We clear silt from large trunk sewers, and today men with hand hoses do it. We want a tracked dredging robot that one operator runs from the street.

1. Volume: 60 a year.
2. It works in pipes of 1.95 m inside diameter, where it loosens packed silt, gathers it down to the invert and sends it ashore. It must also cross flat chamber floors.
3. Slurry: solids to 40 mm, and up to 100 m³/h or 25 m of head, not both at once. Our discharge hoses have 3 inch cam-lock couplers.
4. Standing water has to be drawn off first, without the silt.
5. It lifts 100 kg at its digging edge.
6. It travels at up to 15 m/min, forward and back.
7. It runs from our shore station through 50 m of umbilical, 78 mm across its sleeve. This brings oil at 16 MPa and 95 L/min (DN19 feed, DN25 return, DN13 drain), flushing water at 1 MPa and 80 L/min in two hoses, and one lead for 24 V (adjustable to 26 V), 15 A and signals.
8. In any working position it stays within 2.3 m long, 1.25 m wide and 1.15 m high, without the umbilical. It weighs no more than 550 kg and hangs near level from a crane.
9. It works in sewage and grit, under up to 20 m of water.
10. A dead machine is dragged back by a steel rope at up to 5 kN with its tracks locked, and must not rear up. A snagged umbilical may pull with 3 kN.
11. The operator sees ahead and behind in the dark.
12. The maker is a plate-fabrication and machining workshop. Its deburring tumbler takes pieces up to 300 mm long; longer edges are broken by hand. There is no budget of labour or volume for press tools.

# The design

## What the pipe and the shore station fix

The pipe's curve sets the stance of the tracks and the shape of the digging edge. The oil sets what may run together. A pump motor of 32 ml/r at 2,400 r/min takes 77 L/min, or 79 with leakage. The tracks take 12 and the lift 4, so these and one pump together use all 95 L/min.

The load cases are 100 kg at the lip, the tracks' full push on the lip, 5 kN on the rope, 3 kN on the umbilical and 2 bar of water outside.

## Layouts weighed

| Choice | Taken | Rejected | Why it loses |
|---|---|---|---|
| Track stance | Splayed 30° | Upright, same centres | Only the outer edge bears; the inner edge hangs 76 mm off the wall |
| Slurry pump | On the scoop | In the chassis | A 100 mm suction hose would have to flex through 53° |
| Standing water | Second pump at the rear, with its own inlet | Front pump does both | It draws from inside the scoop, in the silt |
| Pump running | One at a time | Both together | 2 × 79 + 16 = 174 L/min |
| Rear pump | Leans 36° forward | Upright | Hose ends reach about 1,120 mm before the hose turns down |

## Tracks that stand on the wall

Each track is 180 mm wide, and their centres are 752 mm apart. At the tread's middle the wall slopes about 28°. The inner edge touches, and the outer edge clears the wall by about 5 mm. The machine then stands 79 mm above the invert.

On a flat floor the tracks run on their inner edges, with 40 mm under the travel motors. Whether the treads' edges and the rollers bear this stays open: the edge load is to be worked out, and the length of the crossings is a question to the buyer, not yet answered.

## A scoop that reaches the invert

The floor is 1,020 mm wide and rolled to a radius of 970 mm. It swings 23° down and 30° up; at 20° down the lip meets the invert, and the rest is for wear. On a flat floor the heel touches first, near 4° down, with the middle of the lip still about 20 mm up and its curved ends about 160 mm. That much silt stays behind.

Four flat-fan nozzles of 20 L/min use the 80 L/min of flushing water. The front pump's volute is 12 mm ahead of the pivot, so its weight adds little to the lift.

Two 40/25 rams lift on the rod side: 766 mm² × 16 MPa = 12 kN each. Ribs of 8 mm run down behind the 4 mm back to carry the push on the lip. I estimate 304 MPa in the scoop at 7 kN, in S355; this is to be tested.

## Letting a 40 mm stone through

The semi-open impeller has three vanes and 43 mm between shroud and liner. The volute's throat starts at 44 mm. The liner's eye opens from 100 to 112 mm beside the nut, for the same stone. No grid guards the 100 mm port, so a larger stone can jam the impeller. The port needs a grid that passes 40 mm and little more, still to be drawn.

At 180 mm and 2,400 r/min the tip runs at 22.6 m/s. Half of u²/g gives 26 m of head.

## Torque and force, axis by axis

| Axis | Needed | Available |
|---|---|---|
| Sprocket | 281 N m to slip: 540 kg on 30° walls, friction 0.6, radius 153 mm | 540 N m from a 315 ml/r motor, direct |
| Scoop | About 670 N m: 100 kg at 0.54 m plus the scoop | 1,760 N m at the worst lever, 73 mm, fully down |
| Impeller | About 47 N m at 100 m³/h, assuming 15 m, 45 % efficiency and density 1.3 | 65 N m at 13.5 MPa |

Line losses of 0.95, 0.3 and 1.1 MPa leave about 13.6 MPa at the pump motor, so its rating is just reached.

The tracks can push 2 × 540 / 0.153 = 7 kN, more than they can grip. Each hub runs on two 32013 taper bearings. The idler sees about 7 kN from both strands. A stone carried into the track might triple that to 21 kN, which is the frame's design load. It puts 10.5 kN on each 6205 bearing, above its static rating of about 7.8 kN. There is no recoil spring, so such a stone can dent the idler's bearings. Replacing them means taking the track off. Before release the idler must get a recoil spring, or bearings rated above 10.5 kN static.

## Dragging it home

The rope's eye is on a keel, 120 mm up. The rope's moment is 5,000 × 0.12 = 600 N m. The weight resists with 420 × 9.81 × 0.289 = 1,190 N m about the sprocket's axle, with the centre of mass estimated at 289 mm ahead of it. Buoyancy takes part of that margin: even solid steel keeps only 1,190 × 0.87 = 1,035 N m. The ballast is in line with that axle and adds nothing. An eye 190 mm up would make 5,000 × 0.19 = 950 N m and leave too thin a margin. The eye hangs on a post at the keel's rear, and the travel motors' hoses cross ahead of it.

The umbilical's clamp is 465 mm up, where 3 kN makes 1,395 N m. A hard pull there can lift the nose, so recovery is by rope only. A 0.8 m strop from the keel's eye to a cable grip, 0.9 m along the sleeve from the clamp, takes a snag's pull: 3,000 × 0.12 = 360 N m. Drawn tight, it leaves clamp and grip about 0.7 m apart, so the sleeve between them stays slack. Strop and grip come with each machine, and the crew fits them before it goes down; one bow shackle in the eye holds both strop and rope. None of the three is in the model yet.

## Pieces for sixty machines

Sixty a year pays for casting patterns but not for dies, so most of the structure is laser-cut and welded.

| Pieces | Material | Process and what it asks |
|---|---|---|
| Arms, cross plates, track frames, ribs, racks | S355, 6 to 10 mm | Laser, weld; rims on most long plates broken 0.4 mm by hand |
| Floor pan; hood | S235, 4 and 3 mm | Laser, fold; one sheet each |
| Scoop back and floor | S355, 4 mm | Laser, roll |
| Ballast | S355 | Sawn from 120 mm square bar, drilled, tapped |
| Motor plate | S355 | Laser, then both faces milled to 10 mm; its thickness sets an O-ring's squeeze of 0.6 mm |
| Casing, bearing housing, liner, impeller | Cast iron | Sand-cast with draft, machined at the fits |
| Idler | Ductile iron | Sand-cast, turned |
| Hubs, spindles, rollers | C45 | Turned |
| Sprockets | C45 | Laser, teeth hardened |
| Drive flanges; pins | 42CrMo4 | Turned; pins hardened and chromed |
| Pump shafts, seal spacers | Stainless 304 | Turned; seats ground or polished |
| Bushes | Phosphor bronze | Turned |
| Manifold; pot and lid | Aluminium 6061-T6 | Milled; turned |

Tracks, motors, rams, valves, bearings, seals, lamps, cameras and hose fittings are bought.

## Oil, water and wires under one hood

A drilled manifold carries five valves, and a junction block gathers four case drains. Oil hoses to motors and rams leave through the open front and the floor, jet water through the arms, and none through the hood. A ribbed clamp squeezes the umbilical's sleeve by 3 mm, and the lines part only ahead of it.

The driver board sits in a sealed pot. Every solenoid valve, lamp and camera has a lead with a plug at both ends. Four coils, the lamps and two cameras draw 7.2 A, or 7.4 A with a third camera. Over 100 m of 4 mm² core that loses 3.2 V, so 26 V ashore leaves about 22.8 V.

## Building and servicing

1. Weld the track frames, then the chassis; finish bores and threads, and paint.
2. Bolt the ballast under the floor. Close the pot on the bench. Bolt in pot, manifold and drain block.
3. Fit take-up screws, yokes, idlers and rollers, then spindles, hubs, sprockets and motors. Lever on the tracks and tension them.
4. Pin on the scoop and rams, and bolt on the pumps.
5. Lower the hood, fit its four bolts, plug in its leads and clamp the umbilical.

In service the hood comes off once its leads are unplugged and the rear pump's three hoses, which run over it, are uncoupled. Track tension is set with a spanner behind a small cover. The liner comes out once the pump is unbolted from its seat; for the 180 mm impeller the casing comes off its housing too.

## Against the brief

- **Volume, 60 a year:** the processes chosen need no press tools; the workshop's hours for each machine are still to be added up.
- **1.95 m pipe:** met; the lip reaches the invert at 20° of 23° down. Whether lip and jets loosen packed silt is to be tested; if they don't, the lip needs teeth.
- **Flat floors:** 40 mm of clearance, but the load on the tracks' edges is open; silt stays, from about 20 mm deep in the middle to 160 mm at the scoop's ends.
- **40 mm solids:** met as drawn, with about 2 mm to spare; casting tolerance can use that up, so a 40 mm ball must pass through every pump.
- **100 m³/h or 25 m:** to be tested; the head has little margin, and a shortfall calls for a larger impeller and, as the casing's opening is only 184 mm wide, a larger casing.
- **Cam-lock:** met, 3 inch adapter on both pumps.
- **Standing water first:** met only in deep water. The rear pump's open inlet is about 0.54 m above the tracks' footing; below that it needs a 3 inch suction hose, and whether it stays primed is to be tested. Each machine comes with that hose, with a foot valve for the prime and a float to hold its end off the silt; these aren't modelled yet.
- **100 kg at the lip:** met by the rams over the whole swing. With the scoop up, the load tips with 100 × 9.81 × 0.855 = 839 N m about the idler's axle, against 420 × 9.81 × 0.251 = 1,034 N m of weight. That is 81 %, and excavators stop at 75 %. So 20 kg of ballast hangs under the floor in line with the sprockets' axles, on the left, across from the rear pump. It adds 20 × 9.81 × 0.54 = 106 N m, for 74 %. My guess at the centre of mass may be out by more than that one point, so the final ballast is to be set by weighing the machine at both ends with its scoop up.
- **15 m/min:** met, 17 m/min; grip on slime is to be tested.
- **Shore supply:** met, with no oil to spare.
- **Size:** met. Length is 1.94 m, and 2.05 m with the scoop up; width 1.13 m; height about 1.04 m over the hoses, and 1.04 + 0.09 = 1.13 m with the scoop fully down. That leaves 20 mm, so the rear pump's hoses need a strap to hold them down, still to be drawn.
- **Mass:** met. The moments above take an estimate of 420 kg and 20 kg of ballast; my sum by groups is 482 kg with ballast, to be weighed.
- **Level lift:** the eyes straddle the estimated centre of mass, 491 mm ahead and 407 mm behind, with the ballast in place; to be tested.
- **20 m of water:** to be tested. The bought seals in hubs and pumps rely on the squeeze of their rubber seats, so each machine needs a leak test.
- **5 kN rope:** met by the sums, with 600 N m against 1,190 N m dry and at most 1,035 N m under water; to be tested.
- **3 kN umbilical pull:** with the strop fitted the nose stays down, with 360 N m against at most 1,035 N m under water; the hold of both clamp and cable grip on the sleeve is to be tested.
- **Sight:** missed. A camera and two large lamps face each way, with two side lamps. The front pump hides the middle of the scoop's lip, and the rear pump hides part of the view behind and stands in the beam of the right-hand lamp. A third camera, on the scoop, must watch the lip, at the cost of a socket in the pot's lid and, if the shore station's lead has no third video pair, a switch on the driver board; the rear camera and that lamp must move back beside the pump. Still to be worked out are a seat on the scoop clear of silt and jets, a lead that flexes over the pivot, and a post beside the rear pump that clears the umbilical. The model doesn't have these yet.

design.py (build123d, millimetres) builds the pieces and their assembly, and ends with product, the parts list, where each made piece names the folder of its shop programs. Its other words: bodies: what moves as one, the first standing still; joins: how the copies of a body hold; joints: a tree, each at 0 in the pose drawn; stops: copies that meet at the end of a range; loops: pins that close a linkage; couples: gears, screws, belts and cables; rolls: how it runs on the floor; cables: drawn only; order: each copy with the way it comes from, and how far; show: about six seconds of the product at work; along: threaded on before the wire is fixed; digs: goes into the ground; yearly: how many are made in a year; spec: the ratings, loads, sizes and flows of such a product; drives: what moves each axis; tools: tool points with their payload. Part 1 of 4:

FILE: design.py
"""Tracked hydraulic sewer dredging robot. It faces -y; its left side is +x."""

import math
from collections import namedtuple

from build123d import *


SIDES = (1, -1)  # left, right
PITCHES = {3: 0.5, 4: 0.7, 5: 0.8, 6: 1, 8: 1.25, 10: 1.5, 12: 1.75, 14: 1.5, 16: 2, 18: 1.5, 22: 1.5, 27: 2, 30: 2, 33: 2, 36: 2, 65: 2}
CLEAR = {3: 3.2, 5: 5.5, 6: 6.6, 8: 9, 10: 11, 12: 13.5}
SUNK, KEYWAY = {6: 13.5, 10: 22.4}, 3.3  # ISO 10642 countersinks; depth of a DIN 6885 keyway
LEAD_IN = 0.6  # a bore's chamfer
EDGE_BREAK = 0.4  # on cut plates that are too long for the tumbler, and on the machined rims of the pump's castings
SEAT_OVER, SEAT_UNDER, SEAT_SLIP = 0.005, 0.012, 0.008  # a side, of k6, N7 and H7 bearing seats
SEAL_PRESS = 0.08  # across a bought seal; its rubber seat is squeezed ten times as far
RING_CORD, RING_GROOVE, RING_DEPTH = 3, 4, 2.4  # O-rings and their grooves: 20 % of squeeze

# Tracks. Places in a track's plane are (y, height); depths run outward from its middle.
CAMBER = 30  # the tracks are splayed to bear on a pipe's wall
TRACK_X, TRACK_W, TRACK_PITCH, TRACK_LINKS, TEETH = 376, 180, 60, 34, 16
WHEEL_R, BAND, LUG, HORN = 143, 16, 15, 18
PITCH_R = TEETH * TRACK_PITCH / (2 * math.pi)
WHEELBASE = (TRACK_LINKS - TEETH) * TRACK_PITCH / 2
TREAD_R = WHEEL_R + BAND + LUG
TRACK_Z = TRACK_W / 2 * math.sin(math.radians(CAMBER)) + TREAD_R * math.cos(math.radians(CAMBER))
SPROCKET_Y = 215
IDLER_Y = SPROCKET_Y - WHEELBASE
RIM_W, ROLLER_R, IDLER_HALF, ROLLER_HALF = 28, 45, 37, 45
IDLER_WEB = [(36, IDLER_HALF), (38, 5, 0, 8), (WHEEL_R - 22, 5, 0, 8), (WHEEL_R - 15, RIM_W / 2)]  # as cast, from hub to rim
ROLLERS = [(-18, ROLLER_R - WHEEL_R), (-114, ROLLER_R - WHEEL_R), (-92, WHEEL_R - ROLLER_R)]

# Track frames
FRAME_HALF, OUTER_T, INNER_T, WEB_T, ROOF_T, COVER_T = 47, 8, 10, 8, 6, 3
FRAME_OUT, FRAME_IN = FRAME_HALF + OUTER_T, -FRAME_HALF - INNER_T
FRAME_FRONT, FRAME_END, FRAME_TOP, FRAME_LOW = -400, 42, 32, -110
SIDE_SCREWS = [(y, w) for y in (-372, -160) for w in (-62, 4)]
LID_SCREWS = [(-110, -46), (-45, -46)]
SPANNER_WAYS, SPANNER_TOP, SPANNER_LOW = [(-64, 24), (-29, 18)], 22, -72  # y and width at the take-up screw and its lock nut
MOTOR_PLATE_R, FRAME_RIB_H, FRAME_RIB_DEEP, FRAME_RIB_ENDS = 85, 76, 40, (-76, 236)
SLACKEN, TIGHTEN, BLOCK_L, BLOCK_H = 40, 8, 44, 30  # the idler's travel to fit a track and to take up its wear
SCREW_COLLAR, SCREW_FLATS, SCREW_RELIEF, SCREW_TAIL = (28, 14), 24, 18, 28  # of the take-up screw
YOKE_HALF, YOKE_T, YOKE_H, NUT_Y, NUT_T = 46.5, 8, 44, -130, 20
THRUST_Y, THRUST_T, THRUST_H = -50, 10, 60
IDLER_SEAT, ROLLER_SEAT = 13, 24  # from a wheel's middle to its bearings
ROLLER_END = FRAME_HALF - 0.2  # a roller's axle slides in between the painted frame plates, and its bolts draw them onto it
SPACER_WALL, WHEEL_SEAL, WHEEL_SEAL_GAP, OIL_WAY = 2.5, 8, 1, 5  # a wheel's seals run on its spacers
B6205, B6004, B6306, B6009, B32013 = (25, 52, 15), (20, 42, 12), (30, 72, 19), (45, 75, 16), (65, 100, 23)  # bore, outside, width

# Sprocket drives
SAE_SPIGOT, SAE_BOLTS, TRAVEL_SHAFT, TRAVEL_FLANGE = 82.55, 106.4, 32, 18  # SAE A two-bolt motor face
SAE_BORE, SAE_LONG = SAE_SPIGOT + 0.05, 6
SPIGOT_GAP, SPINDLE_RING = 0.4, 66  # an O-ring seals the spindle's end on the motor's spigot
SPINDLE_END = FRAME_IN + SAE_LONG + SPIGOT_GAP
SPINDLE_PCD, SPINDLE_FACE, SEAL_SEAT, SEAL_D = 128, -33, 80, 110
HUB_BEARINGS = (-8, 19)
SEAL_FACES = (SPINDLE_FACE + HUB_BEARINGS[0]) / 2
HUB_D, HUB_BACK, HUB_END, HUB_FLANGE, HUB_COVER_T = 166, -30, 88, 208, 10
HUB_ROOM, HUB_STEP, DRIVE_PCD, DRIVE_T, HUB_COVER_PCD = 134, 58, 117, 10, 150
TRAVEL_KEY, DRIVE_NOSE, DRIVE_BORE_END = 10, -44, 12
OIL_PCD, OIL_HOLES = 84, 3  # through the drive flange, from the filler to the bearings and the face seal
SPROCKET_T, SPROCKET_PCD, TIP_R = 20, 188, 160
TRAVEL_PORTS = [(-18, 48, -95), (18, 48, -95), (0, 48, -165)]  # two work ports and the case drain

# Chassis
ARM_X, ARM_T = 275, 10
PAN_T, PAN_R, PAN_Z, PAN_FRONT, PAN_REAR, PAN_LIP, PAN_BACK = 4, 5, 380, -235, 320, 480, 560
FLOOR_Z = PAN_Z + PAN_T
CROSS_YS, CROSS_T, ARM_SEAT = (-200, 22), 10, 358
LONG_WEB_X, LONG_WEB_T, LONG_WEB_LOW = 170, 6, 130
PIVOT, RAM_BASE, RAM_EYE = (-640, 378), (-602, 504), (-900, 378)
DOUBLER_T, DOUBLER_END = 6, -512
LIFT_DOWN, LIFT_UP = 23, 30  # the splayed tracks stand 79 above the invert of a 1.95 m pipe, which the lip scrapes at 20 down
LIFT_FLAT = 4  # down to a flat floor
LIFTING_EYES = [(-552, 536), (346, 606)]  # ahead of the centre of mass and behind it
PIN_D, BUSH_D, BOSS_D, BOSS_L, FORK_GAP, FORK_T = 20, 25, 40, 30, 31, 8
FORK_HALF = FORK_GAP / 2 + FORK_T
KEEPER_T, KEEPER_OFF, KEEPER_PITCH, PIN_FLAT, PIN_SLOT = 4, 17, 26, 7.2, 4.6
PIN_FIT, PIN_HEAD = PIN_D - 0.05, FORK_HALF + PIN_SLOT + 4
HOOD_BOLTS, JET_PORT = [(352, 423), (-160, 508)], (345, 560)
COLLAR_D, COLLAR_WALL, COLLAR_L, COLLAR_Z = 102, 4, 30, 445
GRIP_Y, GRIP_Z, GRIP_X, GRIP_T = 510, 465, 60, 8  # the umbilical's clamp and its brackets
FLOOR_WAYS, FLOOR_SLOT = [(side * 150, 95) for side in SIDES], (116, 54)  # for the travel hoses
RACK_HALF, RACK_T, RACK_TOP, RACK_DECK = 55, 6, 530, 40
RECOVERY_EYE, EYE_T = (300, 120), 10  # low, so that the rope's pull doesn't rear the robot
BALLAST, BALLAST_L, BALLAST_H, BALLAST_BOLTS = (110, SPROCKET_Y), 180, 120, [(x, y) for x in (-50, 50) for y in (-43, 43)]  # a square bar under the floor
UMBILICAL_D, UMBILICAL_SQUEEZE, CUFF_T = 78, 3, 4  # five hoses and the lead fill the sleeve

# Scoop: the back is rolled about SCOOP_AXIS, the floor about a line that rises SCOOP_TILT to the front.
SCOOP_AXIS, SCOOP_TILT, SCOOP_HALF, SCOOP_T, CHEEK_T = (-972, 200), 11, 500, 4, 5
BACK_R, BACK_TOP, BACK_LOW, BACK_FLAT = 164, 107, -40, 90
FLOOR_R, FLOOR_DROP, FLOOR_HALF, LIP = 970, 162, 510, -72
PIPE_D, PIPE_WALL, PORT_Z = 108, 4, 133  # DN100 pipe
RIB_ANGLES, RUNG_OFF, RUNG_H, RUNG_T = (205, 68), 48, 48, 6  # the ways in which the keepers lie; the rung stands ahead of the pivot
RIB_TOE, RIB_TAIL = 12, [(-782, 125, 150), (-778, 240, 100)]  # a rib runs down behind the back to its knee
GUSSET_X, GUSSET_T = 87, 6
STRIP_HALF, STRIP_Y, STRIP_H, STRIP_T = 235, -984, 32, 5
BAR_Y, BAR_D, BAR_WALL, JET_THREAD, THREAD_L = -958, 22, 3, 22, 14
TEE_X, TEE_ARM, NIPPLE_HEX, NOZZLE_NECK = 288, 26, 6, 18
CLAMP_X, CLAMP_H, CLAMP_STEM, BULKHEAD_L = 175, 42, 10, ARM_T + THREAD_L + 2
# Two-screw clamps: bore, wall, width, screw, screw pitch, saddle's ear, gap, cap's ear
BAR_CLAMP, UMBILICAL_CLAMP = (BAR_D - 0.08, 3, 14, 5, 36, 6, 1, 3), (UMBILICAL_D - UMBILICAL_SQUEEZE + 2 * CUFF_T, 7, 60, 10, 2 * GRIP_X, 16, 4, 12)
CLAMP_LEAN = math.degrees(math.asin((BAR_Y - SCOOP_AXIS[0]) / (BACK_R + CLAMP_H)))  # the stems stand square on the back, for their welds
BAR_Z = SCOOP_AXIS[1] + (BACK_R + CLAMP_H) * math.cos(math.radians(CLAMP_LEAN))
BAR_HALF = TEE_X - TEE_ARM + THREAD_L
CORNER_JET, JET_TAB_T = (520, -1000, 372), 5

# Rams: bore 40, rod 25
RAM_CLOSED, RAM_STROKE, RAM_BARREL, RAM_PORTS = 260, 100, 214, (66, 178)
RAM_L = math.dist(RAM_BASE, RAM_EYE)

# Pumps: heights run along the shaft from the volute's middle.
FRONT_PUMP, FRONT_TILT, FRONT_CLOCK = (0, -652, 273), 20, 25
REAR_PUMP, REAR_TILT, REAR_CLOCK = (-212, 656, 674), -36, 155
VOLUTE_R, VOLUTE_HALF, VOLUTE_OFFSET, CASING_WALL, DRAFT = 128, 36, 10, 8, 2
CLAMP_LUG_R, CLAMP_LUG_T, CLAMP_LUG_ANGLES = 139, 14, (20, 110, 200)  # lugs that hold the casing on the mill
OUTLET_R, OUTLET_ANGLE, BOWL_R, OUTLET_BORE, OUTLET_PCD = 168, -65, 58, 76, 102
CASING_TOP, CASING_LOW, CASING_D, COVER_SPIGOT, COVER_PCD, COVER_TOP = 52, -54, 216, 184, 200, 62
LINER_D, LINER_T, LINER_TOP, EYE_D, EYE_FLARE, FOOT_PCD, FLANGE_T = 160, 8, -25, 100, 112, 190, 10
FLANGE_LOW = CASING_LOW - LINER_T - FLANGE_T
FOOT_RING, TAIL_D, INLET_L, ADAPTER_T = 129, 76, 90, 6
CAM_D, CAM_NOSE, CAM_GROOVE_D, CAM_GROOVE_R, CAM_GROOVE_BACK = 91.5, 57, 82, 11, 24  # 3 inch cam-lock, A-A-59326
NECK_D, HEAD_LOW, HEAD_TOP, HEAD_W, HEAD_CONE = 92, 164, 188, 120, 8
MOTOR_SPIGOT, MOTOR_PCD, MOTOR_FLANGE, MOTOR_SHAFT, SPIGOT_L = 100, 125, 14, 25, 10  # ISO 3019-2 four-bolt motor face
MOTOR_KNEE, MOTOR_BEND, MOTOR_REACH = 72, 20, 128
IMPELLER_D, IMPELLER_BORE, IMPELLER_TOP, SHROUD, NOSE_GAP, VANES, BACK_VANES = 180, 24, 31, (18, 26), 0.5, 3, 6
VANE_WRAP = 84  # leaves a way for solids of 40
PUMP_SEAL_D, PUMP_SEAL, PUMP_BEARINGS, NOSE_END = 56, (32, 85), (89, 160), 2
SOCKET_NECK, SOCKET_FLOOR, KEY_RUN_OUT = 120, 130, (10, 135)  # the shaft's hollow end, and the hole that its keyway runs out into
SHAFT_COLLAR, SHAFT_TOP, HOUSING_GROOVE = PUMP_BEARINGS[0] + B6306[2], PUMP_BEARINGS[1] + B6009[2], CASING_TOP - 9
SHIM_BORE, END_FLOAT = 60, 0.1  # a DIN 988 shim leads the impeller's lift from the upper bearing into the motor's spigot
SHIM_T = HEAD_TOP - SPIGOT_L - SHAFT_TOP - END_FLOAT
KEY_W, KEY_H, KEY_L, KEY_DEPTH, KEY_Z = 8, 7, 22, 4, 16  # DIN 6885 key
COVER_THREAD, OUTLET_THREAD, FOOT_THREAD = 12, 12, 15
HANDLE_X, HANDLE_HALF, HANDLE_DROP, HANDLE_D, HANDLE_R = 54, 24, 54, 6, 14
HANDLE_SEAT, HANDLE_SEAT_R = 160, 55  # a turned flat under the head, from this radius outward
HANDLE_SCREW, HANDLE_THREAD, HANDLE_HOLE, HANDLE_BORE, HANDLE_SINK = 4, 10, 4.8, 8, 6  # ISO 273 coarse hole, DIN 974 counterbore

# Hood and mast
HOOD_HALF, HOOD_T, HOOD_R, HOOD_LOW, DECK_Z, HOOD_BEVEL = 300, 3, 4, 372, 640, 45
DECK_FRONT, DECK_REAR, WALL_FRONT, WALL_REAR = -290, 225, -227, 300
DECK_WAY, DECK_WAY_D = (0, 10), 70
DECK_LUG = (62, 45)
TAIL_L, TAIL_SLOPE = 115, 40
MAST_YS, MAST_HALF, MAST_FOOT, MAST_TOP, MAST_WAIST, MAST_T = (-145, 165), 57, 84, 896, 775, 4
SHELF_Z, SHELF_FRONT, SHELF_HALF = 666, -335, 80
LUG_T, WIDE_LUGS, SMALL_LUGS = 5, [(-67, 864), (-67, 806)], [(82, 856), (82, 816)]
CAMERA_Z, CAMERA_L, CAMERA_PCD = 840, 108, 76
LAMP_X, LAMP_YS, LAMP_H, LAMP_FOOT, LAMP_R, LAMP_L = 218, (-185, 232), 60, 36, 52, 68
SMALL_CAN = (36, 72)  # radius and length of side lamps and cameras
SIDE_LAMP, SIDE_LAMP_FOOT = (362, -250, 508), 64
LARGE_LEDS = [(0, 0), *[(28, 45 * k) for k in range(8)]]
SMALL_LEDS = [(17, 60 * k) for k in range(6)]

# Valve manifold and electronics pot
BLOCK_W, BLOCK_TALL, BLOCK_LONG, BLOCK_Y = 110, 95, 330, -50
ValveFace = namedtuple("ValveFace", "bolts screw thread p a b t bore spot hose")


def valve_face(bolts, screw, thread, ports, bore, spot, hose):
    """An ISO 4401 face about its middle, from the standard's sizes, which run right and down from the first bolt."""
    middle = (bolts[1][0] / 2, bolts[3][1] / 2)
    centred = lambda points: [(x - middle[0], middle[1] - y) for x, y in points]
    return ValveFace(centred(bolts), screw, thread, *centred(ports), bore, spot, hose)


NG6 = valve_face([(0, 0), (40.5, -0.75), (40.5, 31.75), (0, 31)], 5, 14, [(21.5, 25.9), (12.7, 15.5), (30.2, 15.5), (21.5, 5.1)], 6.5, (6.9, 1.5), 6)  # ISO 4401-03
NG10 = valve_face([(0, 0), (54, 0), (54, 46), (0, 46)], 6, 14, [(27, 6.3), (16.7, 21.4), (37.3, 21.4), (3.2, 32.5)], 10, (10.3, 2.2), 13)  # ISO 4401-05
STATIONS = [(-122, NG10), (-46, NG10), (20, NG6), (72, NG6), (124, NG6)]  # front pump, rear pump, lift, left track, right track
PORT_DROP, PORT_DODGE, GALLERY_X, GALLERY_DROP, GALLERY_D, GALLERY_PLUG = 24, 4, 27, 65, 20, 22
WAY_LEAN = 22.5  # of the ways from the middle of a valve face to the galleries; each starts on a spot face that stays within the standard's port
GALLERY_HOSES = (19, 25)  # pressure on the left, return on the right
BLOCK_BOLTS = [(x, y) for x in (-45, 45) for y in (-110, 110)]
DRAIN_BLOCK, DRAIN_W, DRAIN_LONG, DRAIN_YS, DRAIN_BOLTS = (225, 225), 40, 140, (-51, -17, 17, 51), [(0, -34), (0, 34)]
MODULE_H, VALVE_H, PUMP_VALVE_H, PUMP_VALVE_FOOT = 40, 48, 80, 30
POT, POT_D, POT_BORE, POT_H, POT_FLOOR, POT_PCD, LID_T = (-170, 218), 180, 152, 58, 12, 166, 10
LEAD_SOCKET_D, SUPPLY_SOCKET_D, SOCKET_PITCH = 12, 16, 1.5  # the threads of the sockets in the lid
PLUG_THREADS, PLUG_REACH, SOCKET_RISE = (12, 16), 8, 4  # of the leads' and the supply's plugs, pitch 1
LEAD_SOCKETS, SUPPLY_SOCKET = [(56, 30 * k + 15) for k in range(12)] + [(18, 180)], (18, 0)
BOARD_D, BOARD_T, BOARD_PCD, STANDOFF = 140, 1.6, 126, 10

# Hose ends by the hose's bore: the port's thread (ISO 9974, sealed on a flat face) and its depth, the swivel nut's thread (ISO 8434-1) and its depth,
# across flats, tube, ferrule, ferrule's length, an elbow's radius, and the hose's outside
Hose = namedtuple("Hose", "port stud nut reach flats tube ferrule grip bend outside")
HOSES = {6: Hose(14, 12, 14, 10, 19, 10, 18, 26, 16, 14), 13: Hose(18, 12, 22, 12, 27, 15, 26, 34, 22, 21), 16: Hose(JET_THREAD, THREAD_L, JET_THREAD, THREAD_L, 27, 18, 33, 42, 28, 26),
         19: Hose(27, 16, 30, 14, 36, 22, 35, 42, 36, 29), 25: Hose(33, 18, 36, 14, 41, 28, 43, 50, 45, 36)}
STUD_HEX, NUT_RISE = 6, 8  # above a port: its adapter's hexagon, and the swivel nut
SMALL_PORT = HOSES[6].stud + 0.5  # the depth of the M14 ports in motors and rams


def polar(radius, degrees, centre=(0, 0)):
    return centre[0] + radius * math.cos(math.radians(degrees)), centre[1] + radius * math.sin(math.radians(degrees))


def bolt_circle(diameter, count, start=0, centre=(0, 0)):
    return [polar(diameter / 2, start + 360 * k / count, centre) for k in range(count)]


def outline(*corners):
    """A flat face through corners (x, y), or (x, y, radius) where one is rounded."""
    face = Face(Wire.make_polygon([c[:2] for c in corners]))
    for x, y, radius in (c for c in corners if len(c) > 2):
        face = face.fillet_2d(radius, [min(face.vertices(), key=lambda v: math.dist((v.X, v.Y), (x, y)))])
    return face if face.normal_at().Z > 0 else -face


def mirrored(*corners):
    """The corners of a symmetric outline, from those of its +x half."""
    return [*corners, *[(-c[0], *c[1:]) for c in reversed(corners)]]


def profile(*corners):
    """A half section to revolve about z, through corners (radius, z), (radius, z, chamfer) or (radius, z, 0, fillet)."""
    points = []
    for before, here, after in zip(corners[-1:] + corners[:-1], corners, corners[1:] + corners[:1]):
        at = Vector(here[0], 0, here[1])
        points += [at + (Vector(c[0], 0, c[1]) - at).normalized() * here[2] for c in (before, after)] if len(here) == 3 else [at]
    face = Face(Wire.make_polygon(points))
    for r, z, _, radius in (c for c in corners if len(c) == 4):
        face = face.fillet_2d(radius, [face.vertices().sort_by_distance((r, 0, z))[0]])
    return face


def ring_groove(radius, start, way=1):
    """The corners of an O-ring's groove in a spigot."""
    return [(radius, start), (radius - RING_DEPTH, start), (radius - RING_DEPTH, start + way * RING_GROOVE), (radius, start + way * RING_GROOVE)]


def face_groove(bore, face, depth):
    """The room for an O-ring of that bore, in a face that looks down."""
    inner, outer = ((bore + RING_CORD + way * RING_GROOVE) / 2 for way in (-1, 1))
    return Solid.revolve(profile((inner, face), (outer, face), (outer, face + depth), (inner, face + depth)), 360, Axis.Z)


def drilled(diameter, depth):
    """A drilled hole down from z = 0, with the drill's point."""
    return Solid.revolve(profile((0, 0), (diameter / 2, 0), (diameter / 2, -depth), (0, -depth - 0.3 * diameter)), 360, Axis.Z)


def tapped(size, depth):
    """A blind tapped hole down from z = 0, drilled three pitches deeper than its thread."""
    core, end = (size - PITCHES[size]) / 2, -depth - 3 * PITCHES[size]
    return Solid.revolve(profile((0, 0), (size / 2, 0), (size / 2, -depth), (core, -depth), (core, end), (0, end - 0.6 * core)), 360, Axis.Z)


def chamfered_bore(diameter, length):
    """A bore through a plate that is centred on z = 0, with a lead-in at each face."""
    r, end = diameter / 2, length / 2
    return Solid.revolve(profile((0, -end), (r + LEAD_IN, -end), (r, LEAD_IN - end), (r, end - LEAD_IN), (r + LEAD_IN, end), (0, end)), 360, Axis.Z)


def plate_rims(part, fits=()):
    """The cut edges of both faces of a plate in x and y, but for holes of the diameters in fits."""
    edges = [edge for face in part.faces().filter_by(Plane.XY) for edge in face.edges()]
    return [edge for edge in edges if not (edge.is_closed and round(2 * edge.radius, 1) in fits)]


def sheet_rims(part, thickness):
    """The outlines of both skins of a formed sheet, where they meet its narrow cut faces."""
    cut = [face for face in part.faces() if any(abs(edge.length - thickness) < 0.01 for edge in face.edges()) and 2 * face.area < thickness * sum(edge.length for edge in face.edges())]
    return [edge for face in cut for edge in face.edges() if abs(edge.length - thickness) > 0.01 and not edge.is_closed]


def frame_at(origin, z, x=None):
    return Plane(origin=origin, z_dir=z, x_dir=x).location


def upper(z):
    return Location((0, 0, z))


def under(z):
    return Location((0, 0, z), (180, 0, 0))


def spots(points, z, way=1):
    """Places on a face at height z that looks up (way 1) or down (-1)."""
    return [Location((x, y, z), (0 if way > 0 else 180, 0, 0)) for x, y in points]


def on_each(frames, *places):
    return [frame * place for frame in frames for place in places or [Location()]]


def track_frame(side):
    """x runs rearward and y up in the track's plane; z points to the robot's left."""
    c, s = math.cos(math.radians(CAMBER)), math.sin(math.radians(CAMBER))
    return frame_at((side * TRACK_X, 0, TRACK_Z), (c, 0, side * s), (0, 1, 0))


def on_track(side, y, height, depth, way=1):
    """A place on an axle of the track, with z outward (way 1) or inward (-1)."""
    return track_frame(side) * Location((y, height, side * depth), (0, 0 if side * way > 0 else 180, 0))


def pump_frame(centre, tilt, clock):
    return Location(centre, (-tilt, 0, 0)) * Rot(0, 0, clock)


def pump_side(centre, tilt, along, across):
    """(y, z) of a point so far along a pump's shaft and so far behind it."""
    return polar(across, -tilt, polar(along, 90 - tilt, centre[1:]))


FOOT_HOLES = bolt_circle(FOOT_PCD, 4, 45 - FRONT_CLOCK)
COVER_HOLES = bolt_circle(COVER_PCD, 6, OUTLET_ANGLE + 30)
OUTLET = polar(OUTLET_R, OUTLET_ANGLE)
VOLUTE_CENTRE = polar(VOLUTE_OFFSET, OUTLET_ANGLE - 85)
CLAMP_LUGS = [polar(CLAMP_LUG_R, angle, VOLUTE_CENTRE) for angle in CLAMP_LUG_ANGLES]
OUTLET_HOLES = bolt_circle(OUTLET_PCD, 4, 45)
MOTOR_HOLES = bolt_circle(MOTOR_PCD, 4, 45)
HANDLE_HOLES = [(side * HANDLE_X, way * HANDLE_HALF) for side in SIDES for way in SIDES]
MOTOR_HEAD = Location((0, 0, MOTOR_KNEE), (-MOTOR_BEND, 0, 0))
MOTOR_PORTS = [MOTOR_HEAD * Pos(side * 14, -side * 18, MOTOR_REACH) for side in SIDES]
MOTOR_DRAIN = MOTOR_HEAD * Rot(0, 0, -35) * Location((46, 0, 42), (0, 90, 0))
ELBOW_ALONG = (PORT_Z - FRONT_PUMP[2]) / math.cos(math.radians(FRONT_TILT))
ELBOW_Y = pump_side(FRONT_PUMP, FRONT_TILT, ELBOW_ALONG, 0)[0]
ELBOW_MITRE, PORT_MITRE, SUCTION_L = (90 - FRONT_TILT) / 2, 26, 138
RISER_L = FLANGE_LOW + FLANGE_T / 2 - ELBOW_ALONG
KEEPER_HOLES = [(KEEPER_OFF, way * KEEPER_PITCH / 2) for way in SIDES]
HOOD_TRIM = (HOOD_R + HOOD_T) * math.tan(math.radians(22.5))
DECK_HALF, WALL_TOP = HOOD_HALF - HOOD_BEVEL - HOOD_TRIM, DECK_Z - HOOD_BEVEL - HOOD_TRIM
BEVEL_L = HOOD_BEVEL * math.sqrt(2) - 2 * HOOD_TRIM
LAMP_FEET = [(side * LAMP_X, y - math.copysign(LAMP_FOOT, y)) for y in LAMP_YS for side in SIDES]
POT_FEET = bolt_circle(POT_PCD, 3)
SPINDLE_GROOVE, LINER_GROOVE = (SPINDLE_RING, SPINDLE_END, RING_DEPTH - SPIGOT_GAP), (FOOT_RING, CASING_LOW - LINER_T, RING_DEPTH)


# Chassis


def make_arm():
    """The chassis' side: it stands on both cross plates, and reaches forward to the ram's base and the scoop's pivot."""
    with BuildPart() as part:
        with BuildSketch():
            add(outline((280, HOOD_LOW, 30), (372, 405, 10), (372, LIFTING_EYES[1][1]), (PAN_REAR, LIFTING_EYES[1][1]), (PAN_REAR, 580, 10), (290, PAN_BACK, 20), (-200, PAN_BACK, 200),
                        (-460, 516, 200), (-540, 521), (-596, 534), (-612, 480), (-586, 462, 20), (-602, 424, 40), (-652, 402), (-636, 348), (-520, HOOD_LOW, 200),
                        (-260, HOOD_LOW, 30), (-230, ARM_SEAT, 30), (52, ARM_SEAT, 30), (82, HOOD_LOW, 30)))
            with Locations(PIVOT, RAM_BASE):
                Circle(31)
            with Locations(*LIFTING_EYES):
                Circle(26)
                Circle(13, mode=Mode.SUBTRACT)
            for centre, length in (((-480, 482), 52), ((-460, 453), 100), ((-440, 432), 62)):
                with Locations(centre):
                    SlotOverall(length, 10, rotation=35, mode=Mode.SUBTRACT)
            with Locations(PIVOT, RAM_BASE):
                Circle(BOSS_D / 2 + 0.15, mode=Mode.SUBTRACT)
            with Locations(JET_PORT):
                Circle(JET_THREAD / 2, mode=Mode.SUBTRACT)
        extrude(amount=ARM_T / 2, both=True)
        chamfer(plate_rims(part, [JET_THREAD]), EDGE_BREAK)
    return part.part


def make_arm_doubler():
    """Welded inside an arm, between the ram's base and the scoop's pivot."""
    with BuildPart() as part:
        with BuildSketch():
            add(outline((RAM_BASE[0], 522), (DOUBLER_END - 14, 510, 10), (DOUBLER_END, 470, 20), (DOUBLER_END, 380, 10), (-636, 355), (-648, 397), (-598, 420, 40), (-580, 464, 22), (-610, 484)))
            with Locations(PIVOT, RAM_BASE):
                Circle(27)
                Circle(BOSS_D / 2 + 0.15, mode=Mode.SUBTRACT)
        extrude(amount=DOUBLER_T / 2, both=True)
    return part.part


def make_floor_pan():
    """Carries valves and pot between the arms; its front lip is low, for the hoses."""
    with BuildPart() as part:
        with BuildSketch(Plane.YZ):
            add(outline((PAN_FRONT, PAN_LIP), (PAN_FRONT, PAN_Z, PAN_R + PAN_T), (PAN_REAR, PAN_Z, PAN_R + PAN_T), (PAN_REAR, PAN_BACK), (PAN_REAR - PAN_T, PAN_BACK),
                        (PAN_REAR - PAN_T, FLOOR_Z, PAN_R), (PAN_FRONT + PAN_T, FLOOR_Z, PAN_R), (PAN_FRONT + PAN_T, PAN_LIP)))
        extrude(amount=ARM_X - ARM_T / 2, both=True)
        chamfer(sheet_rims(part, PAN_T), EDGE_BREAK)
        with BuildSketch(Plane.XY.offset(PAN_Z)):
            with Locations(*FLOOR_WAYS):
                SlotOverall(*FLOOR_SLOT)
            with Locations(*[(BALLAST[0] + x, BALLAST[1] + y) for x, y in BALLAST_BOLTS]):
                Circle(CLEAR[10] / 2)
            with Locations(*[(x, BLOCK_Y + y) for x, y in BLOCK_BOLTS]):
                Circle(CLEAR[8] / 2)
            with Locations(*[(at[0] + x, at[1] + y) for at, feet in ((POT, POT_FEET), (DRAIN_BLOCK, DRAIN_BOLTS)) for x, y in feet]):
                Circle(CLEAR[6] / 2)
        extrude(amount=PAN_T, mode=Mode.SUBTRACT)
        with BuildSketch(Plane.XZ.offset(-PAN_REAR)):
            with Locations((0, COLLAR_Z)):
                Circle(COLLAR_D / 2 + 0.2)
        extrude(amount=PAN_T, mode=Mode.SUBTRACT)
    return part.part


def make_cross_plate():
    """Stands on the two splayed track frames, and reaches over the tracks to both arms"""
    high, low = (on_track(1, 0, height, FRAME_IN).position for height in (FRAME_TOP - 4, WEB_T - FRAME_RIB_H))
    arm = ARM_X - ARM_T / 2
    with BuildPart() as part:
        with BuildSketch():
            add(outline(*mirrored((240, 118, 200), (low.X, low.Z), (high.X, high.Z), (250, 203, 30), (190, 250, 40), (190, 312, 20), (arm, ARM_SEAT), (arm, PAN_Z))))
            add(outline(*mirrored((120, 178, 30), (120, 320, 30))), mode=Mode.SUBTRACT)
        extrude(amount=CROSS_T / 2, both=True)
        chamfer(plate_rims(part), EDGE_BREAK)
    return part.part


def make_long_web():
    """Joins the cross plates under the floor, and carries the tracks' push up into it"""
    front, rear = CROSS_YS[0] + CROSS_T / 2, CROSS_YS[1] - CROSS_T / 2
    with BuildPart() as part:
        with BuildSketch():
            add(outline((front, LONG_WEB_LOW), (rear, LONG_WEB_LOW), (rear, PAN_Z), (front, PAN_Z)))
        extrude(amount=LONG_WEB_T / 2, both=True)
    return part.part


def frame_side():
    """What both plates of a track frame share: idler guard, carrier post, roller lobe, slot and axle holes."""
    with BuildSketch() as sketch:
        add(outline((FRAME_FRONT, FRAME_LOW, 45), (FRAME_END, FRAME_LOW), (FRAME_END, FRAME_TOP), (-52, FRAME_TOP, 6), (-52, 118, 10), (-138, 118, 10),
                    (-138, FRAME_TOP, 6), (-228, FRAME_TOP, 10), (-326, 110, 20), (-428, 62, 12), (FRAME_FRONT, FRAME_TOP, 10)))
        with Locations(ROLLERS[0]):
            Circle(32)
        fillet([v for v in sketch.vertices() if abs(math.dist((v.X, v.Y), ROLLERS[0]) - 32) < 0.01 and abs(v.Y - FRAME_LOW) < 0.01], OUTER_T / 2)
        with Locations((IDLER_Y + (SLACKEN - TIGHTEN) / 2, 0)):
            Rectangle(BLOCK_L + SLACKEN + TIGHTEN, BLOCK_H + 0.7, mode=Mode.SUBTRACT)
        with Locations(*ROLLERS):
            Circle(CLEAR[10] / 2, mode=Mode.SUBTRACT)
    return sketch.sketch


def make_outer_plate():
    side = frame_side()
    with BuildPart() as part:
        with BuildSketch():
            add(side)
            for y, width in SPANNER_WAYS:
                with Locations((y, (SPANNER_TOP + SPANNER_LOW) / 2)):
                    RectangleRounded(width, SPANNER_TOP - SPANNER_LOW, 4, mode=Mode.SUBTRACT)
            with Locations(*SIDE_SCREWS, *LID_SCREWS):
                Circle(3, mode=Mode.SUBTRACT)
        extrude(amount=OUTER_T / 2, both=True)
        chamfer(plate_rims(part, [6]), EDGE_BREAK)
    return part.part


def make_inner_plate():
    """The track frame's side toward the chassis; a brace runs from its carrier post down to the motor plate."""
    side = frame_side()
    with BuildPart() as part:
        with BuildSketch():
            add(side)
            add(outline((-70, FRAME_TOP), (FRAME_END, FRAME_TOP), (FRAME_END, MOTOR_PLATE_R), (-70, 118)))
        extrude(amount=INNER_T / 2, both=True)
        chamfer(plate_rims(part), EDGE_BREAK)
    return part.part


def make_motor_plate():
    """Continues the inner frame plate; motor and spindle are centred in its bore, and its two milled faces set the squeeze of their O-ring"""
    axle = (SPROCKET_Y, 0)
    with BuildPart() as part:
        with BuildSketch():
            add(outline((FRAME_END, FRAME_LOW), (70, FRAME_LOW, 40), (SPROCKET_Y, -MOTOR_PLATE_R), (SPROCKET_Y, MOTOR_PLATE_R), (FRAME_END, MOTOR_PLATE_R)))
            with Locations(axle):
                Circle(MOTOR_PLATE_R)
            with Locations(*bolt_circle(SAE_BOLTS, 2, 0, axle)):
                Circle(CLEAR[12] / 2, mode=Mode.SUBTRACT)
            with Locations(*bolt_circle(SPINDLE_PCD, 4, 45, axle)):
                Circle(CLEAR[10] / 2, mode=Mode.SUBTRACT)
        extrude(amount=INNER_T / 2, both=True)
        with Locations(axle):
            add(chamfered_bore(SAE_BORE, INNER_T), mode=Mode.SUBTRACT)
    return part.part


def make_frame_rib():
    """Two of these stiffen a motor plate against the track's pull"""
    front, rear = FRAME_RIB_ENDS
    with BuildPart() as part:
        with BuildSketch():
            add(outline((front, 0), (rear, 0), (rear, 12), (SPROCKET_Y - 40, FRAME_RIB_DEEP, 60), (0, FRAME_RIB_DEEP, 60), (front, 12)))
        extrude(amount=WEB_T / 2, both=True)
        chamfer(plate_rims(part), EDGE_BREAK)
    return part.part


def make_frame_roof():
    """Closes the track frame above the take-up screw and forks round the idler"""
    with BuildPart() as part:
        with BuildSketch():
            add(outline(*mirrored((FRAME_HALF, FRAME_END), (FRAME_HALF, -230), (18, -230), (18, -130, 10))))
        extrude(amount=ROOF_T / 2, both=True)
    return part.part


def make_frame_end():
    with BuildPart() as part:
        with BuildSketch():
            add(outline((-FRAME_HALF, -100), (FRAME_OUT + 6, -100, 5), (FRAME_OUT + 6, 76, 5), (-FRAME_HALF, 76)))
        extrude(amount=WEB_T / 2, both=True)
    return part.part


def make_thrust_plate():
    """The take-up screw bears on it; it is welded to both frame plates and to the roof"""
    with BuildPart() as part:
        with BuildSketch():
            with Locations((0, FRAME_TOP - ROOF_T - THRUST_H / 2)):
                Rectangle(2 * FRAME_HALF, THRUST_H)
            Circle(8.5, mode=Mode.SUBTRACT)
        extrude(amount=THRUST_T / 2, both=True)
    return part.part


def make_side_cover():
    with BuildPart() as part:
        with BuildSketch():
            add(outline((FRAME_FRONT + 4, 28, 4), (FRAME_FRONT + 4, FRAME_LOW + 6, 40), (-135, FRAME_LOW + 6, 4), (-135, 28, 4)))
            with Locations(*SIDE_SCREWS):
                Circle(CLEAR[6] / 2, mode=Mode.SUBTRACT)
        extrude(amount=COVER_T / 2, both=True)
    return part.part


def make_take_up_cover():
    with BuildPart() as part:
        with BuildSketch():
            with Locations((-70, (SPANNER_TOP + SPANNER_LOW) / 2)):
                RectangleRounded(110, 104, 4)
            with Locations(*LID_SCREWS):
                Circle(CLEAR[6] / 2, mode=Mode.SUBTRACT)
        extrude(amount=COVER_T / 2, both=True)
    return part.part


def make_pivot_boss():
    with BuildPart() as part:
        revolve(profile((BUSH_D / 2, -BOSS_L / 2), (BOSS_D / 2, -BOSS_L / 2, 1), (BOSS_D / 2, BOSS_L / 2, 1), (BUSH_D / 2, BOSS_L / 2, 0.6)), Axis.Z)
    return part.part


def make_bush():
    """Pressed into a pivot boss, which closes its bore to size"""
    with BuildPart() as part:
        bore, outside = PIN_D / 2 + 0.025, BUSH_D / 2 + 0.025
        revolve(profile((bore, -BOSS_L / 2, 0.4), (outside, -BOSS_L / 2, 0.5), (outside, BOSS_L / 2, 0.5), (bore, BOSS_L / 2, 0.4)), Axis.Z)
    return part.part


def make_hood_boss():
    """Stands the hood off the arm"""
    with BuildPart() as part:
        length = HOOD_HALF - HOOD_T - ARM_X - ARM_T / 2
        revolve(profile((5, 0), (13, 0), (13, length, 1), (5, length)), Axis.Z)
    return part.part


def make_rack_plate():
    """Two of these carry the rear pump behind the chassis."""
    seat = [pump_side(REAR_PUMP, REAR_TILT, FLANGE_LOW, across) for across in (80, -105)]
    with BuildPart() as part:
        with BuildSketch():
            add(outline((PAN_REAR, PAN_Z + 12), (560, 488, 300), (866, 524, 6), (842, 660, 6), *seat, (560, RACK_TOP, 40), (PAN_REAR, RACK_TOP)))
        extrude(amount=RACK_T / 2, both=True)
        chamfer(plate_rims(part), EDGE_BREAK)
    return part.part


def make_rack_deck():
    """Ties the rack plates to each other, and along the rear wall to both arms"""
    half, edge = ARM_X - ARM_T / 2, REAR_PUMP[0] + RACK_HALF + 10
    with BuildPart() as part:
        with BuildSketch():
            add(outline((-half, PAN_REAR), (half, PAN_REAR), (half, PAN_REAR + RACK_DECK), (edge, PAN_REAR + RACK_DECK, 30), (edge, 530, 8), (-half, 530, 8)))
        extrude(amount=RACK_T / 2, both=True)
        chamfer(plate_rims(part), EDGE_BREAK)
    return part.part


def make_inlet_tail():
    """Welded into the rear pump's flange, and open, or for a 3 inch suction hose"""
    r, end, top = TAIL_D / 2, -INLET_L, FLANGE_T / 2
    with BuildPart() as part:
        revolve(profile((r - 5, end, 1), (r, end, 2), (r, end + 12), (r - 1.5, end + 12), (r - 1.5, end + 32), (r, end + 32), (r, -14), (EYE_D / 2, 0), (PIPE_D / 2, 0),
                        (PIPE_D / 2, top, 1), (EYE_D / 2, top), (r - 5, -8)), Axis.Z)
    return part.part


def make_pump_flange():
    """A pump's seat, bored for DN100 pipe"""
    with BuildPart() as part:
        with BuildSketch():
            Circle(CASING_D / 2 + 4)
            Circle(PIPE_D / 2 + 0.2, mode=Mode.SUBTRACT)
            with Locations(*FOOT_HOLES):
                Circle(CLEAR[10] / 2, mode=Mode.SUBTRACT)
        extrude(amount=FLANGE_T / 2, both=True)
    return part.part


def make_umbilical_collar():
    with BuildPart() as part:
        with BuildSketch():
            Circle(COLLAR_D / 2)
            Circle(COLLAR_D / 2 - COLLAR_WALL, mode=Mode.SUBTRACT)
        extrude(amount=COLLAR_L)
    return part.part


def make_grip_bracket():
    """Two of these hold the umbilical's clamp off the rear wall, between floor and rack deck"""
    _, _, width, _, _, ear, gap, _ = UMBILICAL_CLAMP
    seat, end, post = GRIP_Z - gap / 2 - ear, GRIP_Y + width / 2, PAN_REAR + RACK_DECK
    with BuildPart() as part:
        with BuildSketch():
            add(outline((PAN_REAR, PAN_Z + PAN_R + PAN_T), (end, seat - 30, 8), (end, seat), (post + 12, seat, 20), (post - 4, RACK_TOP), (PAN_REAR, RACK_TOP)))
        extrude(amount=GRIP_T / 2, both=True)
    return part.part


def make_recovery_eye():
    """A keel under the floor, from the rear cross plate to the rear wall, for the steel rope that recovers a failed robot"""
    front, rear, (y, z) = CROSS_YS[1] + CROSS_T / 2, PAN_REAR - PAN_R - PAN_T, RECOVERY_EYE
    with BuildPart() as part:
        with BuildSketch():
            add(outline((front, PAN_Z), (front, 325), (y - 42, 183, 30), (y - 28, z), (y + 26, z), (rear, PAN_Z)))  # the travel hoses cross ahead of the eye's post
            add(outline((front + 70, 345, 8), (y - 40, 245, 12), (rear - 60, 345, 16)), mode=Mode.SUBTRACT)
            with Locations(RECOVERY_EYE):
                Circle(30)
                Circle(13, mode=Mode.SUBTRACT)
        extrude(amount=EYE_T / 2, both=True)
        chamfer(plate_rims(part), EDGE_BREAK)
    return part.part


def make_ballast():
    """Hangs under the floor in line with the sprockets' axles, against the load at the scoop's lip"""
    with BuildPart() as part:
        Box(BALLAST_L, BALLAST_H, BALLAST_H, align=(Align.CENTER, Align.CENTER, Align.MAX))
        chamfer(part.edges(), 1)
        with Locations(*spots(BALLAST_BOLTS, 0)):
            add(tapped(10, 18), mode=Mode.SUBTRACT)
    return part.part


# Running gear


def link_place(run):
    """A place on the line between the wheels' middles, PITCH_R inside the track's pitch line, so far on from the sprocket's top; y points out of the loop."""
    half = TRACK_LINKS * TRACK_PITCH / 2
    turn, run = divmod(run % (2 * half), half)
    bend = min(run, math.pi * PITCH_R)
    return Rot(0, 0, 180 * turn) * Pos(WHEELBASE / 2, 0) * Rot(0, 0, -math.degrees(bend / PITCH_R)) * Pos(run - bend, 0)


def make_track():
    """Rubber track 180 x 60 x 34, with drive openings, guide horns and staggered lugs."""
    links = lambda offset: [link_place(k * TRACK_PITCH + offset) for k in range(TRACK_LINKS)]
    lug = outline(*mirrored((21, WHEEL_R + BAND - 4), (12, TREAD_R + 1)))
    horn = outline(*mirrored((6, WHEEL_R - HORN), (13, WHEEL_R + 3)))
    with BuildPart() as part:
        with BuildSketch():
            SlotCenterToCenter(WHEELBASE, 2 * (WHEEL_R + BAND))
            SlotCenterToCenter(WHEELBASE, 2 * WHEEL_R, mode=Mode.SUBTRACT)
        extrude(amount=TRACK_W / 2, both=True)
        for side in SIDES:
            with BuildSketch(Plane.XY.offset(side * 16)):
                with Locations(*links(TRACK_PITCH / 2 + side * TRACK_PITCH / 4)):
                    add(lug)
                SlotCenterToCenter(WHEELBASE, 2 * TREAD_R, mode=Mode.INTERSECT)
            extrude(amount=side * (TRACK_W / 2 - 16))
            with BuildSketch(Plane.XY.offset(side * (RIM_W / 2 + 2))):
                with Locations(*links(TRACK_PITCH / 2)):
                    add(horn)
            extrude(amount=side * 16)
        with Locations(*[link * Pos(0, PITCH_R) for link in links(0)]):
            Box(32, 40, SPROCKET_T + 2, mode=Mode.SUBTRACT)
    return part.part


def make_sprocket():
    tooth = outline(*mirrored((14.5, WHEEL_R - 4), (6, TIP_R, 3)))
    with BuildPart() as part:
        with BuildSketch() as plan:
            Circle(WHEEL_R)
            with PolarLocations(0, TEETH):
                add(tooth)
            fillet([v for v in plan.vertices() if abs(math.hypot(v.X, v.Y) - WHEEL_R) < 0.01], 2)
            Circle(HUB_D / 2 + 0.2, mode=Mode.SUBTRACT)
            with Locations(*bolt_circle(SPROCKET_PCD, 8)):
                Circle(CLEAR[10] / 2, mode=Mode.SUBTRACT)
        extrude(amount=SPROCKET_T / 2, both=True)
    return part.part


def make_spindle():
    """The fixed hollow axle of a sprocket hub"""
    seat, spigot = B32013[0] / 2, SAE_SPIGOT / 2
    nut = HUB_BEARINGS[1] + B32013[2]
    with BuildPart() as part:
        revolve(profile((26, SPINDLE_END, 1), (spigot, SPINDLE_END, 0.5), (spigot, -FRAME_HALF), (75, -FRAME_HALF, 1), (75, SPINDLE_FACE, 1),
                        (SEAL_SEAT / 2, SPINDLE_FACE), (SEAL_SEAT / 2, HUB_BEARINGS[0], 0.5), (seat, HUB_BEARINGS[0]), (seat, nut - 4), (seat - 1.5, nut - 4),
                        (seat - 1.5, nut), (seat, nut), (seat, HUB_STEP - 2, 1.5), (26, HUB_STEP - 2, 0.5)), Axis.Z)
        add(face_groove(*SPINDLE_GROOVE), mode=Mode.SUBTRACT)
        for size, holes in ((12, bolt_circle(SAE_BOLTS, 2)), (10, bolt_circle(SPINDLE_PCD, 4, 45))):
            with Locations(*spots(holes, SPINDLE_FACE)):
                Hole(size / 2, SPINDLE_FACE + FRAME_HALF)
    return part.part


def make_hub():
    """Carries the sprocket on two tapered roller bearings, in oil behind a face seal."""
    seat, (inner, outer) = B32013[1] / 2 - SEAT_UNDER, HUB_BEARINGS
    with BuildPart() as part:
        revolve(profile((SEAL_D / 2, HUB_BACK, 0.8), (HUB_FLANGE / 2, HUB_BACK, 1), (HUB_FLANGE / 2, -SPROCKET_T / 2, 1), (HUB_D / 2, -SPROCKET_T / 2),
                        (HUB_D / 2, HUB_END, 1), (HUB_ROOM / 2, HUB_END, 1), (HUB_ROOM / 2, HUB_STEP), (seat, HUB_STEP, 0.8), (seat, outer), (seat - 4, outer),
                        (seat - 4, inner + B32013[2]), (seat, inner + B32013[2]), (seat, inner, 0.8), (SEAL_D / 2, inner)), Axis.Z)
        with Locations(*spots(bolt_circle(SPROCKET_PCD, 8), -SPROCKET_T / 2)):
            Hole(5, -SPROCKET_T / 2 - HUB_BACK)
        with Locations(*spots(bolt_circle(DRIVE_PCD, 6), HUB_STEP)):
            add(tapped(8, 13), mode=Mode.SUBTRACT)
        with Locations(*spots(bolt_circle(HUB_COVER_PCD, 6), HUB_END)):
            add(tapped(6, 12), mode=Mode.SUBTRACT)
    return part.part


def make_drive_flange():
    """Takes the travel motor's keyed shaft and turns the hub"""
    bore, nose, top = TRAVEL_SHAFT / 2, DRIVE_NOSE, HUB_STEP + DRIVE_T
    with BuildPart() as part:
        revolve(profile((bore, nose, 0.8), (25, nose, 1), (25, HUB_STEP), (HUB_ROOM / 2 - 0.2, HUB_STEP, 0.5), (HUB_ROOM / 2 - 0.2, top, 0.5), (21, top, 0.5), (21, DRIVE_BORE_END),
                        (bore, DRIVE_BORE_END)), Axis.Z)
        with BuildSketch(Plane.XY.offset(nose)):
            Rectangle(TRAVEL_SHAFT / 2 + KEYWAY, TRAVEL_KEY, align=(Align.MIN, Align.CENTER))
        extrude(amount=top - nose, mode=Mode.SUBTRACT)
        with Locations(*spots(bolt_circle(DRIVE_PCD, 6), top), *spots(bolt_circle(OIL_PCD, OIL_HOLES), top)):
            Hole(CLEAR[8] / 2, DRIVE_T)
    return part.part


def make_hub_cover():
    spigot = HUB_ROOM / 2 - 0.05
    with BuildPart() as part:
        revolve(profile((0, 2), (spigot - 8, 2), (spigot - 8, -10, 0.5), (spigot, -10, 1), *ring_groove(spigot, -7), (spigot, 0), (HUB_D / 2, 0),
                        (HUB_D / 2, HUB_COVER_T, 1), (0, HUB_COVER_T)), Axis.Z)
        with Locations(*spots(bolt_circle(HUB_COVER_PCD, 6), HUB_COVER_T)):
            CounterSinkHole(CLEAR[6] / 2, SUNK[6] / 2, HUB_COVER_T, 90)
        with Locations(upper(HUB_COVER_T)):  # oil filler
            Hole(9)
    return part.part


def make_idler():
    """Runs between the track's horns on two 6205 bearings, in oil between two seals"""
    seat, rim = B6205[1] / 2 - SEAT_UNDER, RIM_W / 2
    half = [(seat - 3, IDLER_SEAT), (seat, IDLER_SEAT), (seat, IDLER_HALF, LEAD_IN), *IDLER_WEB, (WHEEL_R, rim, 1.5)]
    with BuildPart() as part:
        revolve(profile(*half, *[(c[0], -c[1], *c[2:]) for c in reversed(half)]), Axis.Z)
    return part.part


def make_roller():
    """Runs between the track's horns on two 6004 bearings, in oil between two seals."""
    seat, rim, end = B6004[1] / 2 - SEAT_UNDER, RIM_W / 2, ROLLER_HALF
    half = [(seat - 2.5, ROLLER_SEAT), (seat, ROLLER_SEAT), (seat, end, 0.6), (26, end, 0.6), (26, rim), (ROLLER_R, rim, 1.5)]
    with BuildPart() as part:
        revolve(profile(*half, *[(c[0], -c[1], *c[2:]) for c in reversed(half)]), Axis.Z)
    return part.part


def axle(bearing, collar, end):
    """A fixed axle with a collar between its bearings and an M10 thread in each end; the outer screw shuts the way by which the wheel is filled with oil"""
    seat = bearing[0] / 2 + SEAT_OVER
    with BuildPart() as part:
        revolve(profile((0, -end), (seat, -end, 0.8), (seat, -collar), (seat + 2.5, -collar), (seat + 2.5, collar), (seat, collar), (seat, end, 0.8), (0, end)), Axis.Z)
        with Locations(upper(end), under(-end)):
            add(tapped(10, 20), mode=Mode.SUBTRACT)
        with Locations(upper(end)):
            add(drilled(OIL_WAY, end + 2), mode=Mode.SUBTRACT)
        with Locations(Location((seat + 2.5, 0, 0), (0, 90, 0))):
            add(drilled(OIL_WAY - 1, seat + 2.5), mode=Mode.SUBTRACT)
    return part.part

def make_idler_axle():
    return axle(B6205, IDLER_SEAT, YOKE_HALF - YOKE_T)


def make_roller_axle():
    return axle(B6004, ROLLER_SEAT, ROLLER_END)


def spacer(bearing, room):
    """Bonded on the axle; the seal's lips run on it, and it takes a wheel's side load from the inner ring to the plate beside it"""
    bore, outside, length = bearing[0] / 2 + SEAT_OVER + 0.025, bearing[0] / 2 + SPACER_WALL, room - bearing[2] - 0.1
    with BuildPart() as part:
        revolve(profile((bore, 0), (outside, 0), (outside, length, 0.8), (bore, length, 0.3)), Axis.Z)
    return part.part


def make_idler_spacer():
    return spacer(B6205, YOKE_HALF - YOKE_T - IDLER_SEAT)


def make_roller_spacer():
    return spacer(B6004, ROLLER_END - ROLLER_SEAT)


def make_yoke_leg():
    """Two legs and the nut form the idler's yoke"""
    with BuildPart() as part:
        with BuildSketch():
            add(outline((IDLER_Y - 24, -YOKE_H / 2, 12), (NUT_Y + NUT_T, -YOKE_H / 2), (NUT_Y + NUT_T, YOKE_H / 2), (IDLER_Y - 24, YOKE_H / 2, 12)))
            with Locations((IDLER_Y, 0)):
                Circle(CLEAR[10] / 2, mode=Mode.SUBTRACT)
        extrude(amount=YOKE_T / 2, both=True)
    return part.part


def make_yoke_nut():
    with BuildPart() as part:
        with BuildSketch():
            Rectangle(2 * (YOKE_HALF - YOKE_T), YOKE_H - 8)
            Circle(8, mode=Mode.SUBTRACT)
        extrude(amount=NUT_T / 2, both=True)
    return part.part


def make_slide_block():
    """Guides the yoke in the frame's slot"""
    with BuildPart() as part:
        with BuildSketch():
            RectangleRounded(BLOCK_L, BLOCK_H, 2)
        extrude(amount=YOKE_T / 2, both=True)
        with Locations(upper(YOKE_T / 2)):
            CounterSinkHole(CLEAR[10] / 2, SUNK[10] / 2, YOKE_T, 90)
    return part.part


def make_take_up_screw():
    """Its hexagon collar bears on the thrust plate at z = 0; a nut on its tail clamps it there"""
    tip, r, high = THRUST_Y - NUT_Y + TIGHTEN + 2, SCREW_COLLAR[0] / 2, SCREW_COLLAR[1]
    with BuildPart() as part:
        revolve(profile((0, -SCREW_TAIL), (8, -SCREW_TAIL, 1.5), (8, 0), (r, 0), (r, high), (6.5, high), (6.5, SCREW_RELIEF), (8, SCREW_RELIEF), (8, tip, 1.5), (0, tip)), Axis.Z)
        with BuildSketch():
            Circle(r + 1)
            RegularPolygon(SCREW_FLATS / 2, 6, major_radius=False, mode=Mode.SUBTRACT)
        extrude(amount=high, mode=Mode.SUBTRACT)
    return part.part


# Scoop. Back, floor and cheeks are drawn about the back's axis, with the floor level.


def floor_height(x):
    return FLOOR_R - FLOOR_DROP - math.sqrt(FLOOR_R**2 - x**2)


def back_reach(z):
    """How far behind its axis the back's outer face lies at a height."""
    knee = polar(BACK_R, BACK_LOW)
    return math.sqrt(BACK_R**2 - z**2) if z > knee[1] else knee[0] + (knee[1] - z) * math.tan(math.radians(BACK_LOW))


def make_scoop_back():
    knee = polar(BACK_R, BACK_LOW)
    with BuildLine(Plane.YZ.offset(-SCOOP_HALF)) as line:
        ThreePointArc(polar(BACK_R, BACK_TOP), (BACK_R, 0), knee)
        Line(knee, polar(BACK_FLAT, BACK_LOW - 90, knee))
    above_floor = Solid.make_cylinder(FLOOR_R, 4 * BACK_R, Plane((0, -2 * BACK_R, FLOOR_R - FLOOR_DROP), x_dir=(0, 0, 1), z_dir=(0, 1, 0)))
    mouth = Face(Wire([Edge.make_ellipse(PIPE_D / 2 + 2, PIPE_D / 2 + 0.5)]))
    port = Rot(SCOOP_TILT, 0, 0) * frame_at((0, 0, PORT_Z - SCOOP_AXIS[1] - 1.5), (0, 1, 0), (0, 0, 1)) * Solid.extrude(mouth, (0, 0, 2 * BACK_R))
    skin = [face for edge in line.edges() for face in ((Face.extrude(edge, (2 * SCOOP_HALF, 0, 0)) & above_floor) - port).faces()]
    with BuildPart() as part:
        for face in skin:
            inward = face.normal_at().dot(face.position_at(0.5, 0.5)) < 0
            add(Solid.thicken(face, SCOOP_T if inward else -SCOOP_T))
        chamfer(sheet_rims(part, SCOOP_T), EDGE_BREAK)
    return part.part


def make_scoop_floor():
    """Rolled to the curve of the sewer; its rear edge follows the back."""
    edge = [(x, back_reach(floor_height(x)) + 7) for x in range(-FLOOR_HALF, FLOOR_HALF + 1, FLOOR_HALF // 6)]
    with BuildSketch() as plan:
        with BuildLine():
            Spline(*edge)
            Polyline(edge[-1], (FLOOR_HALF, LIP), (-FLOOR_HALF, LIP), edge[0])
        make_face()
        fillet(plan.vertices().group_by(Axis.Y)[0], SCOOP_T)  # blunts the lip's corners
    arc = Edge.make_three_point_arc(*[(x, 2 * LIP, floor_height(x)) for x in (-FLOOR_HALF - 10, 0, FLOOR_HALF + 10)])
    skin = (Face.extrude(arc, (0, 3 * BACK_R, 0)) & Solid.extrude(plan.face(), (0, 0, -2 * BACK_R))).face()
    with BuildPart() as part:
        add(Solid.thicken(skin, SCOOP_T if skin.normal_at().Z < 0 else -SCOOP_T))
        chamfer(sheet_rims(part, SCOOP_T), EDGE_BREAK)
    return part.part


def make_cheek():
    low = floor_height(SCOOP_HALF + CHEEK_T)
    top, heel = polar(BACK_R, BACK_TOP), (back_reach(low), low)
    with BuildPart() as part:
        with BuildSketch():
            with BuildLine():
                ThreePointArc(top, polar(BACK_R, 45), heel)
                Line(heel, (LIP, low))
                ThreePointArc((LIP, low), (LIP - 12, 70), top)
            make_face()
        extrude(amount=CHEEK_T / 2, both=True)
    return part.part


def make_rib():
    """A lift arm is two of these, welded to the scoop's back; they fork the ram's eye, and the chassis' nose at the pivot, and their tails take the push on the lip."""
    toe = polar(BACK_R + RIB_TOE, BACK_LOW - SCOOP_TILT, SCOOP_AXIS)
    with BuildPart() as part:
        with BuildSketch():
            add(outline(SCOOP_AXIS, toe, *RIB_TAIL, (-734, 303, 150), polar(31, -70, PIVOT), polar(31, 110, PIVOT), (-705, 385, 200), (-790, 340, 110), (-875, 372), (-930, 385),
                        polar(BACK_R - 10, 82, SCOOP_AXIS)))
            with Locations(PIVOT):
                Circle(32)
            with Locations(RAM_EYE):
                Circle(35)
            with Locations(SCOOP_AXIS):
                Circle(BACK_R, mode=Mode.SUBTRACT)
            for pin, angle in zip((PIVOT, RAM_EYE), RIB_ANGLES):
                with Locations(Location(pin, angle)):
                    Circle(PIN_D / 2, mode=Mode.SUBTRACT)
                    with Locations(*KEEPER_HOLES):
                        Circle(3, mode=Mode.SUBTRACT)
        extrude(amount=FORK_T / 2, both=True)
        chamfer(plate_rims(part, [PIN_D, 6]), EDGE_BREAK)
    return part.part


def make_rib_rung():
    with BuildPart() as part:
        with BuildSketch():
            Rectangle(FORK_GAP, RUNG_H)
        extrude(amount=RUNG_T / 2, both=True)
    return part.part


def make_top_strip():
    with BuildPart() as part:
        with BuildSketch():
            add(outline(*mirrored((STRIP_HALF, 0), (STRIP_HALF, STRIP_H, 3))))
        extrude(amount=STRIP_T / 2, both=True)
        chamfer(plate_rims(part), EDGE_BREAK)
    return part.part


def make_jet_tab():
    with BuildPart() as part:
        with BuildSketch():
            add(outline((0, -16), (28, -16, 8), (28, 16, 8), (0, 16)))
        extrude(amount=JET_TAB_T / 2, both=True)
    return part.part
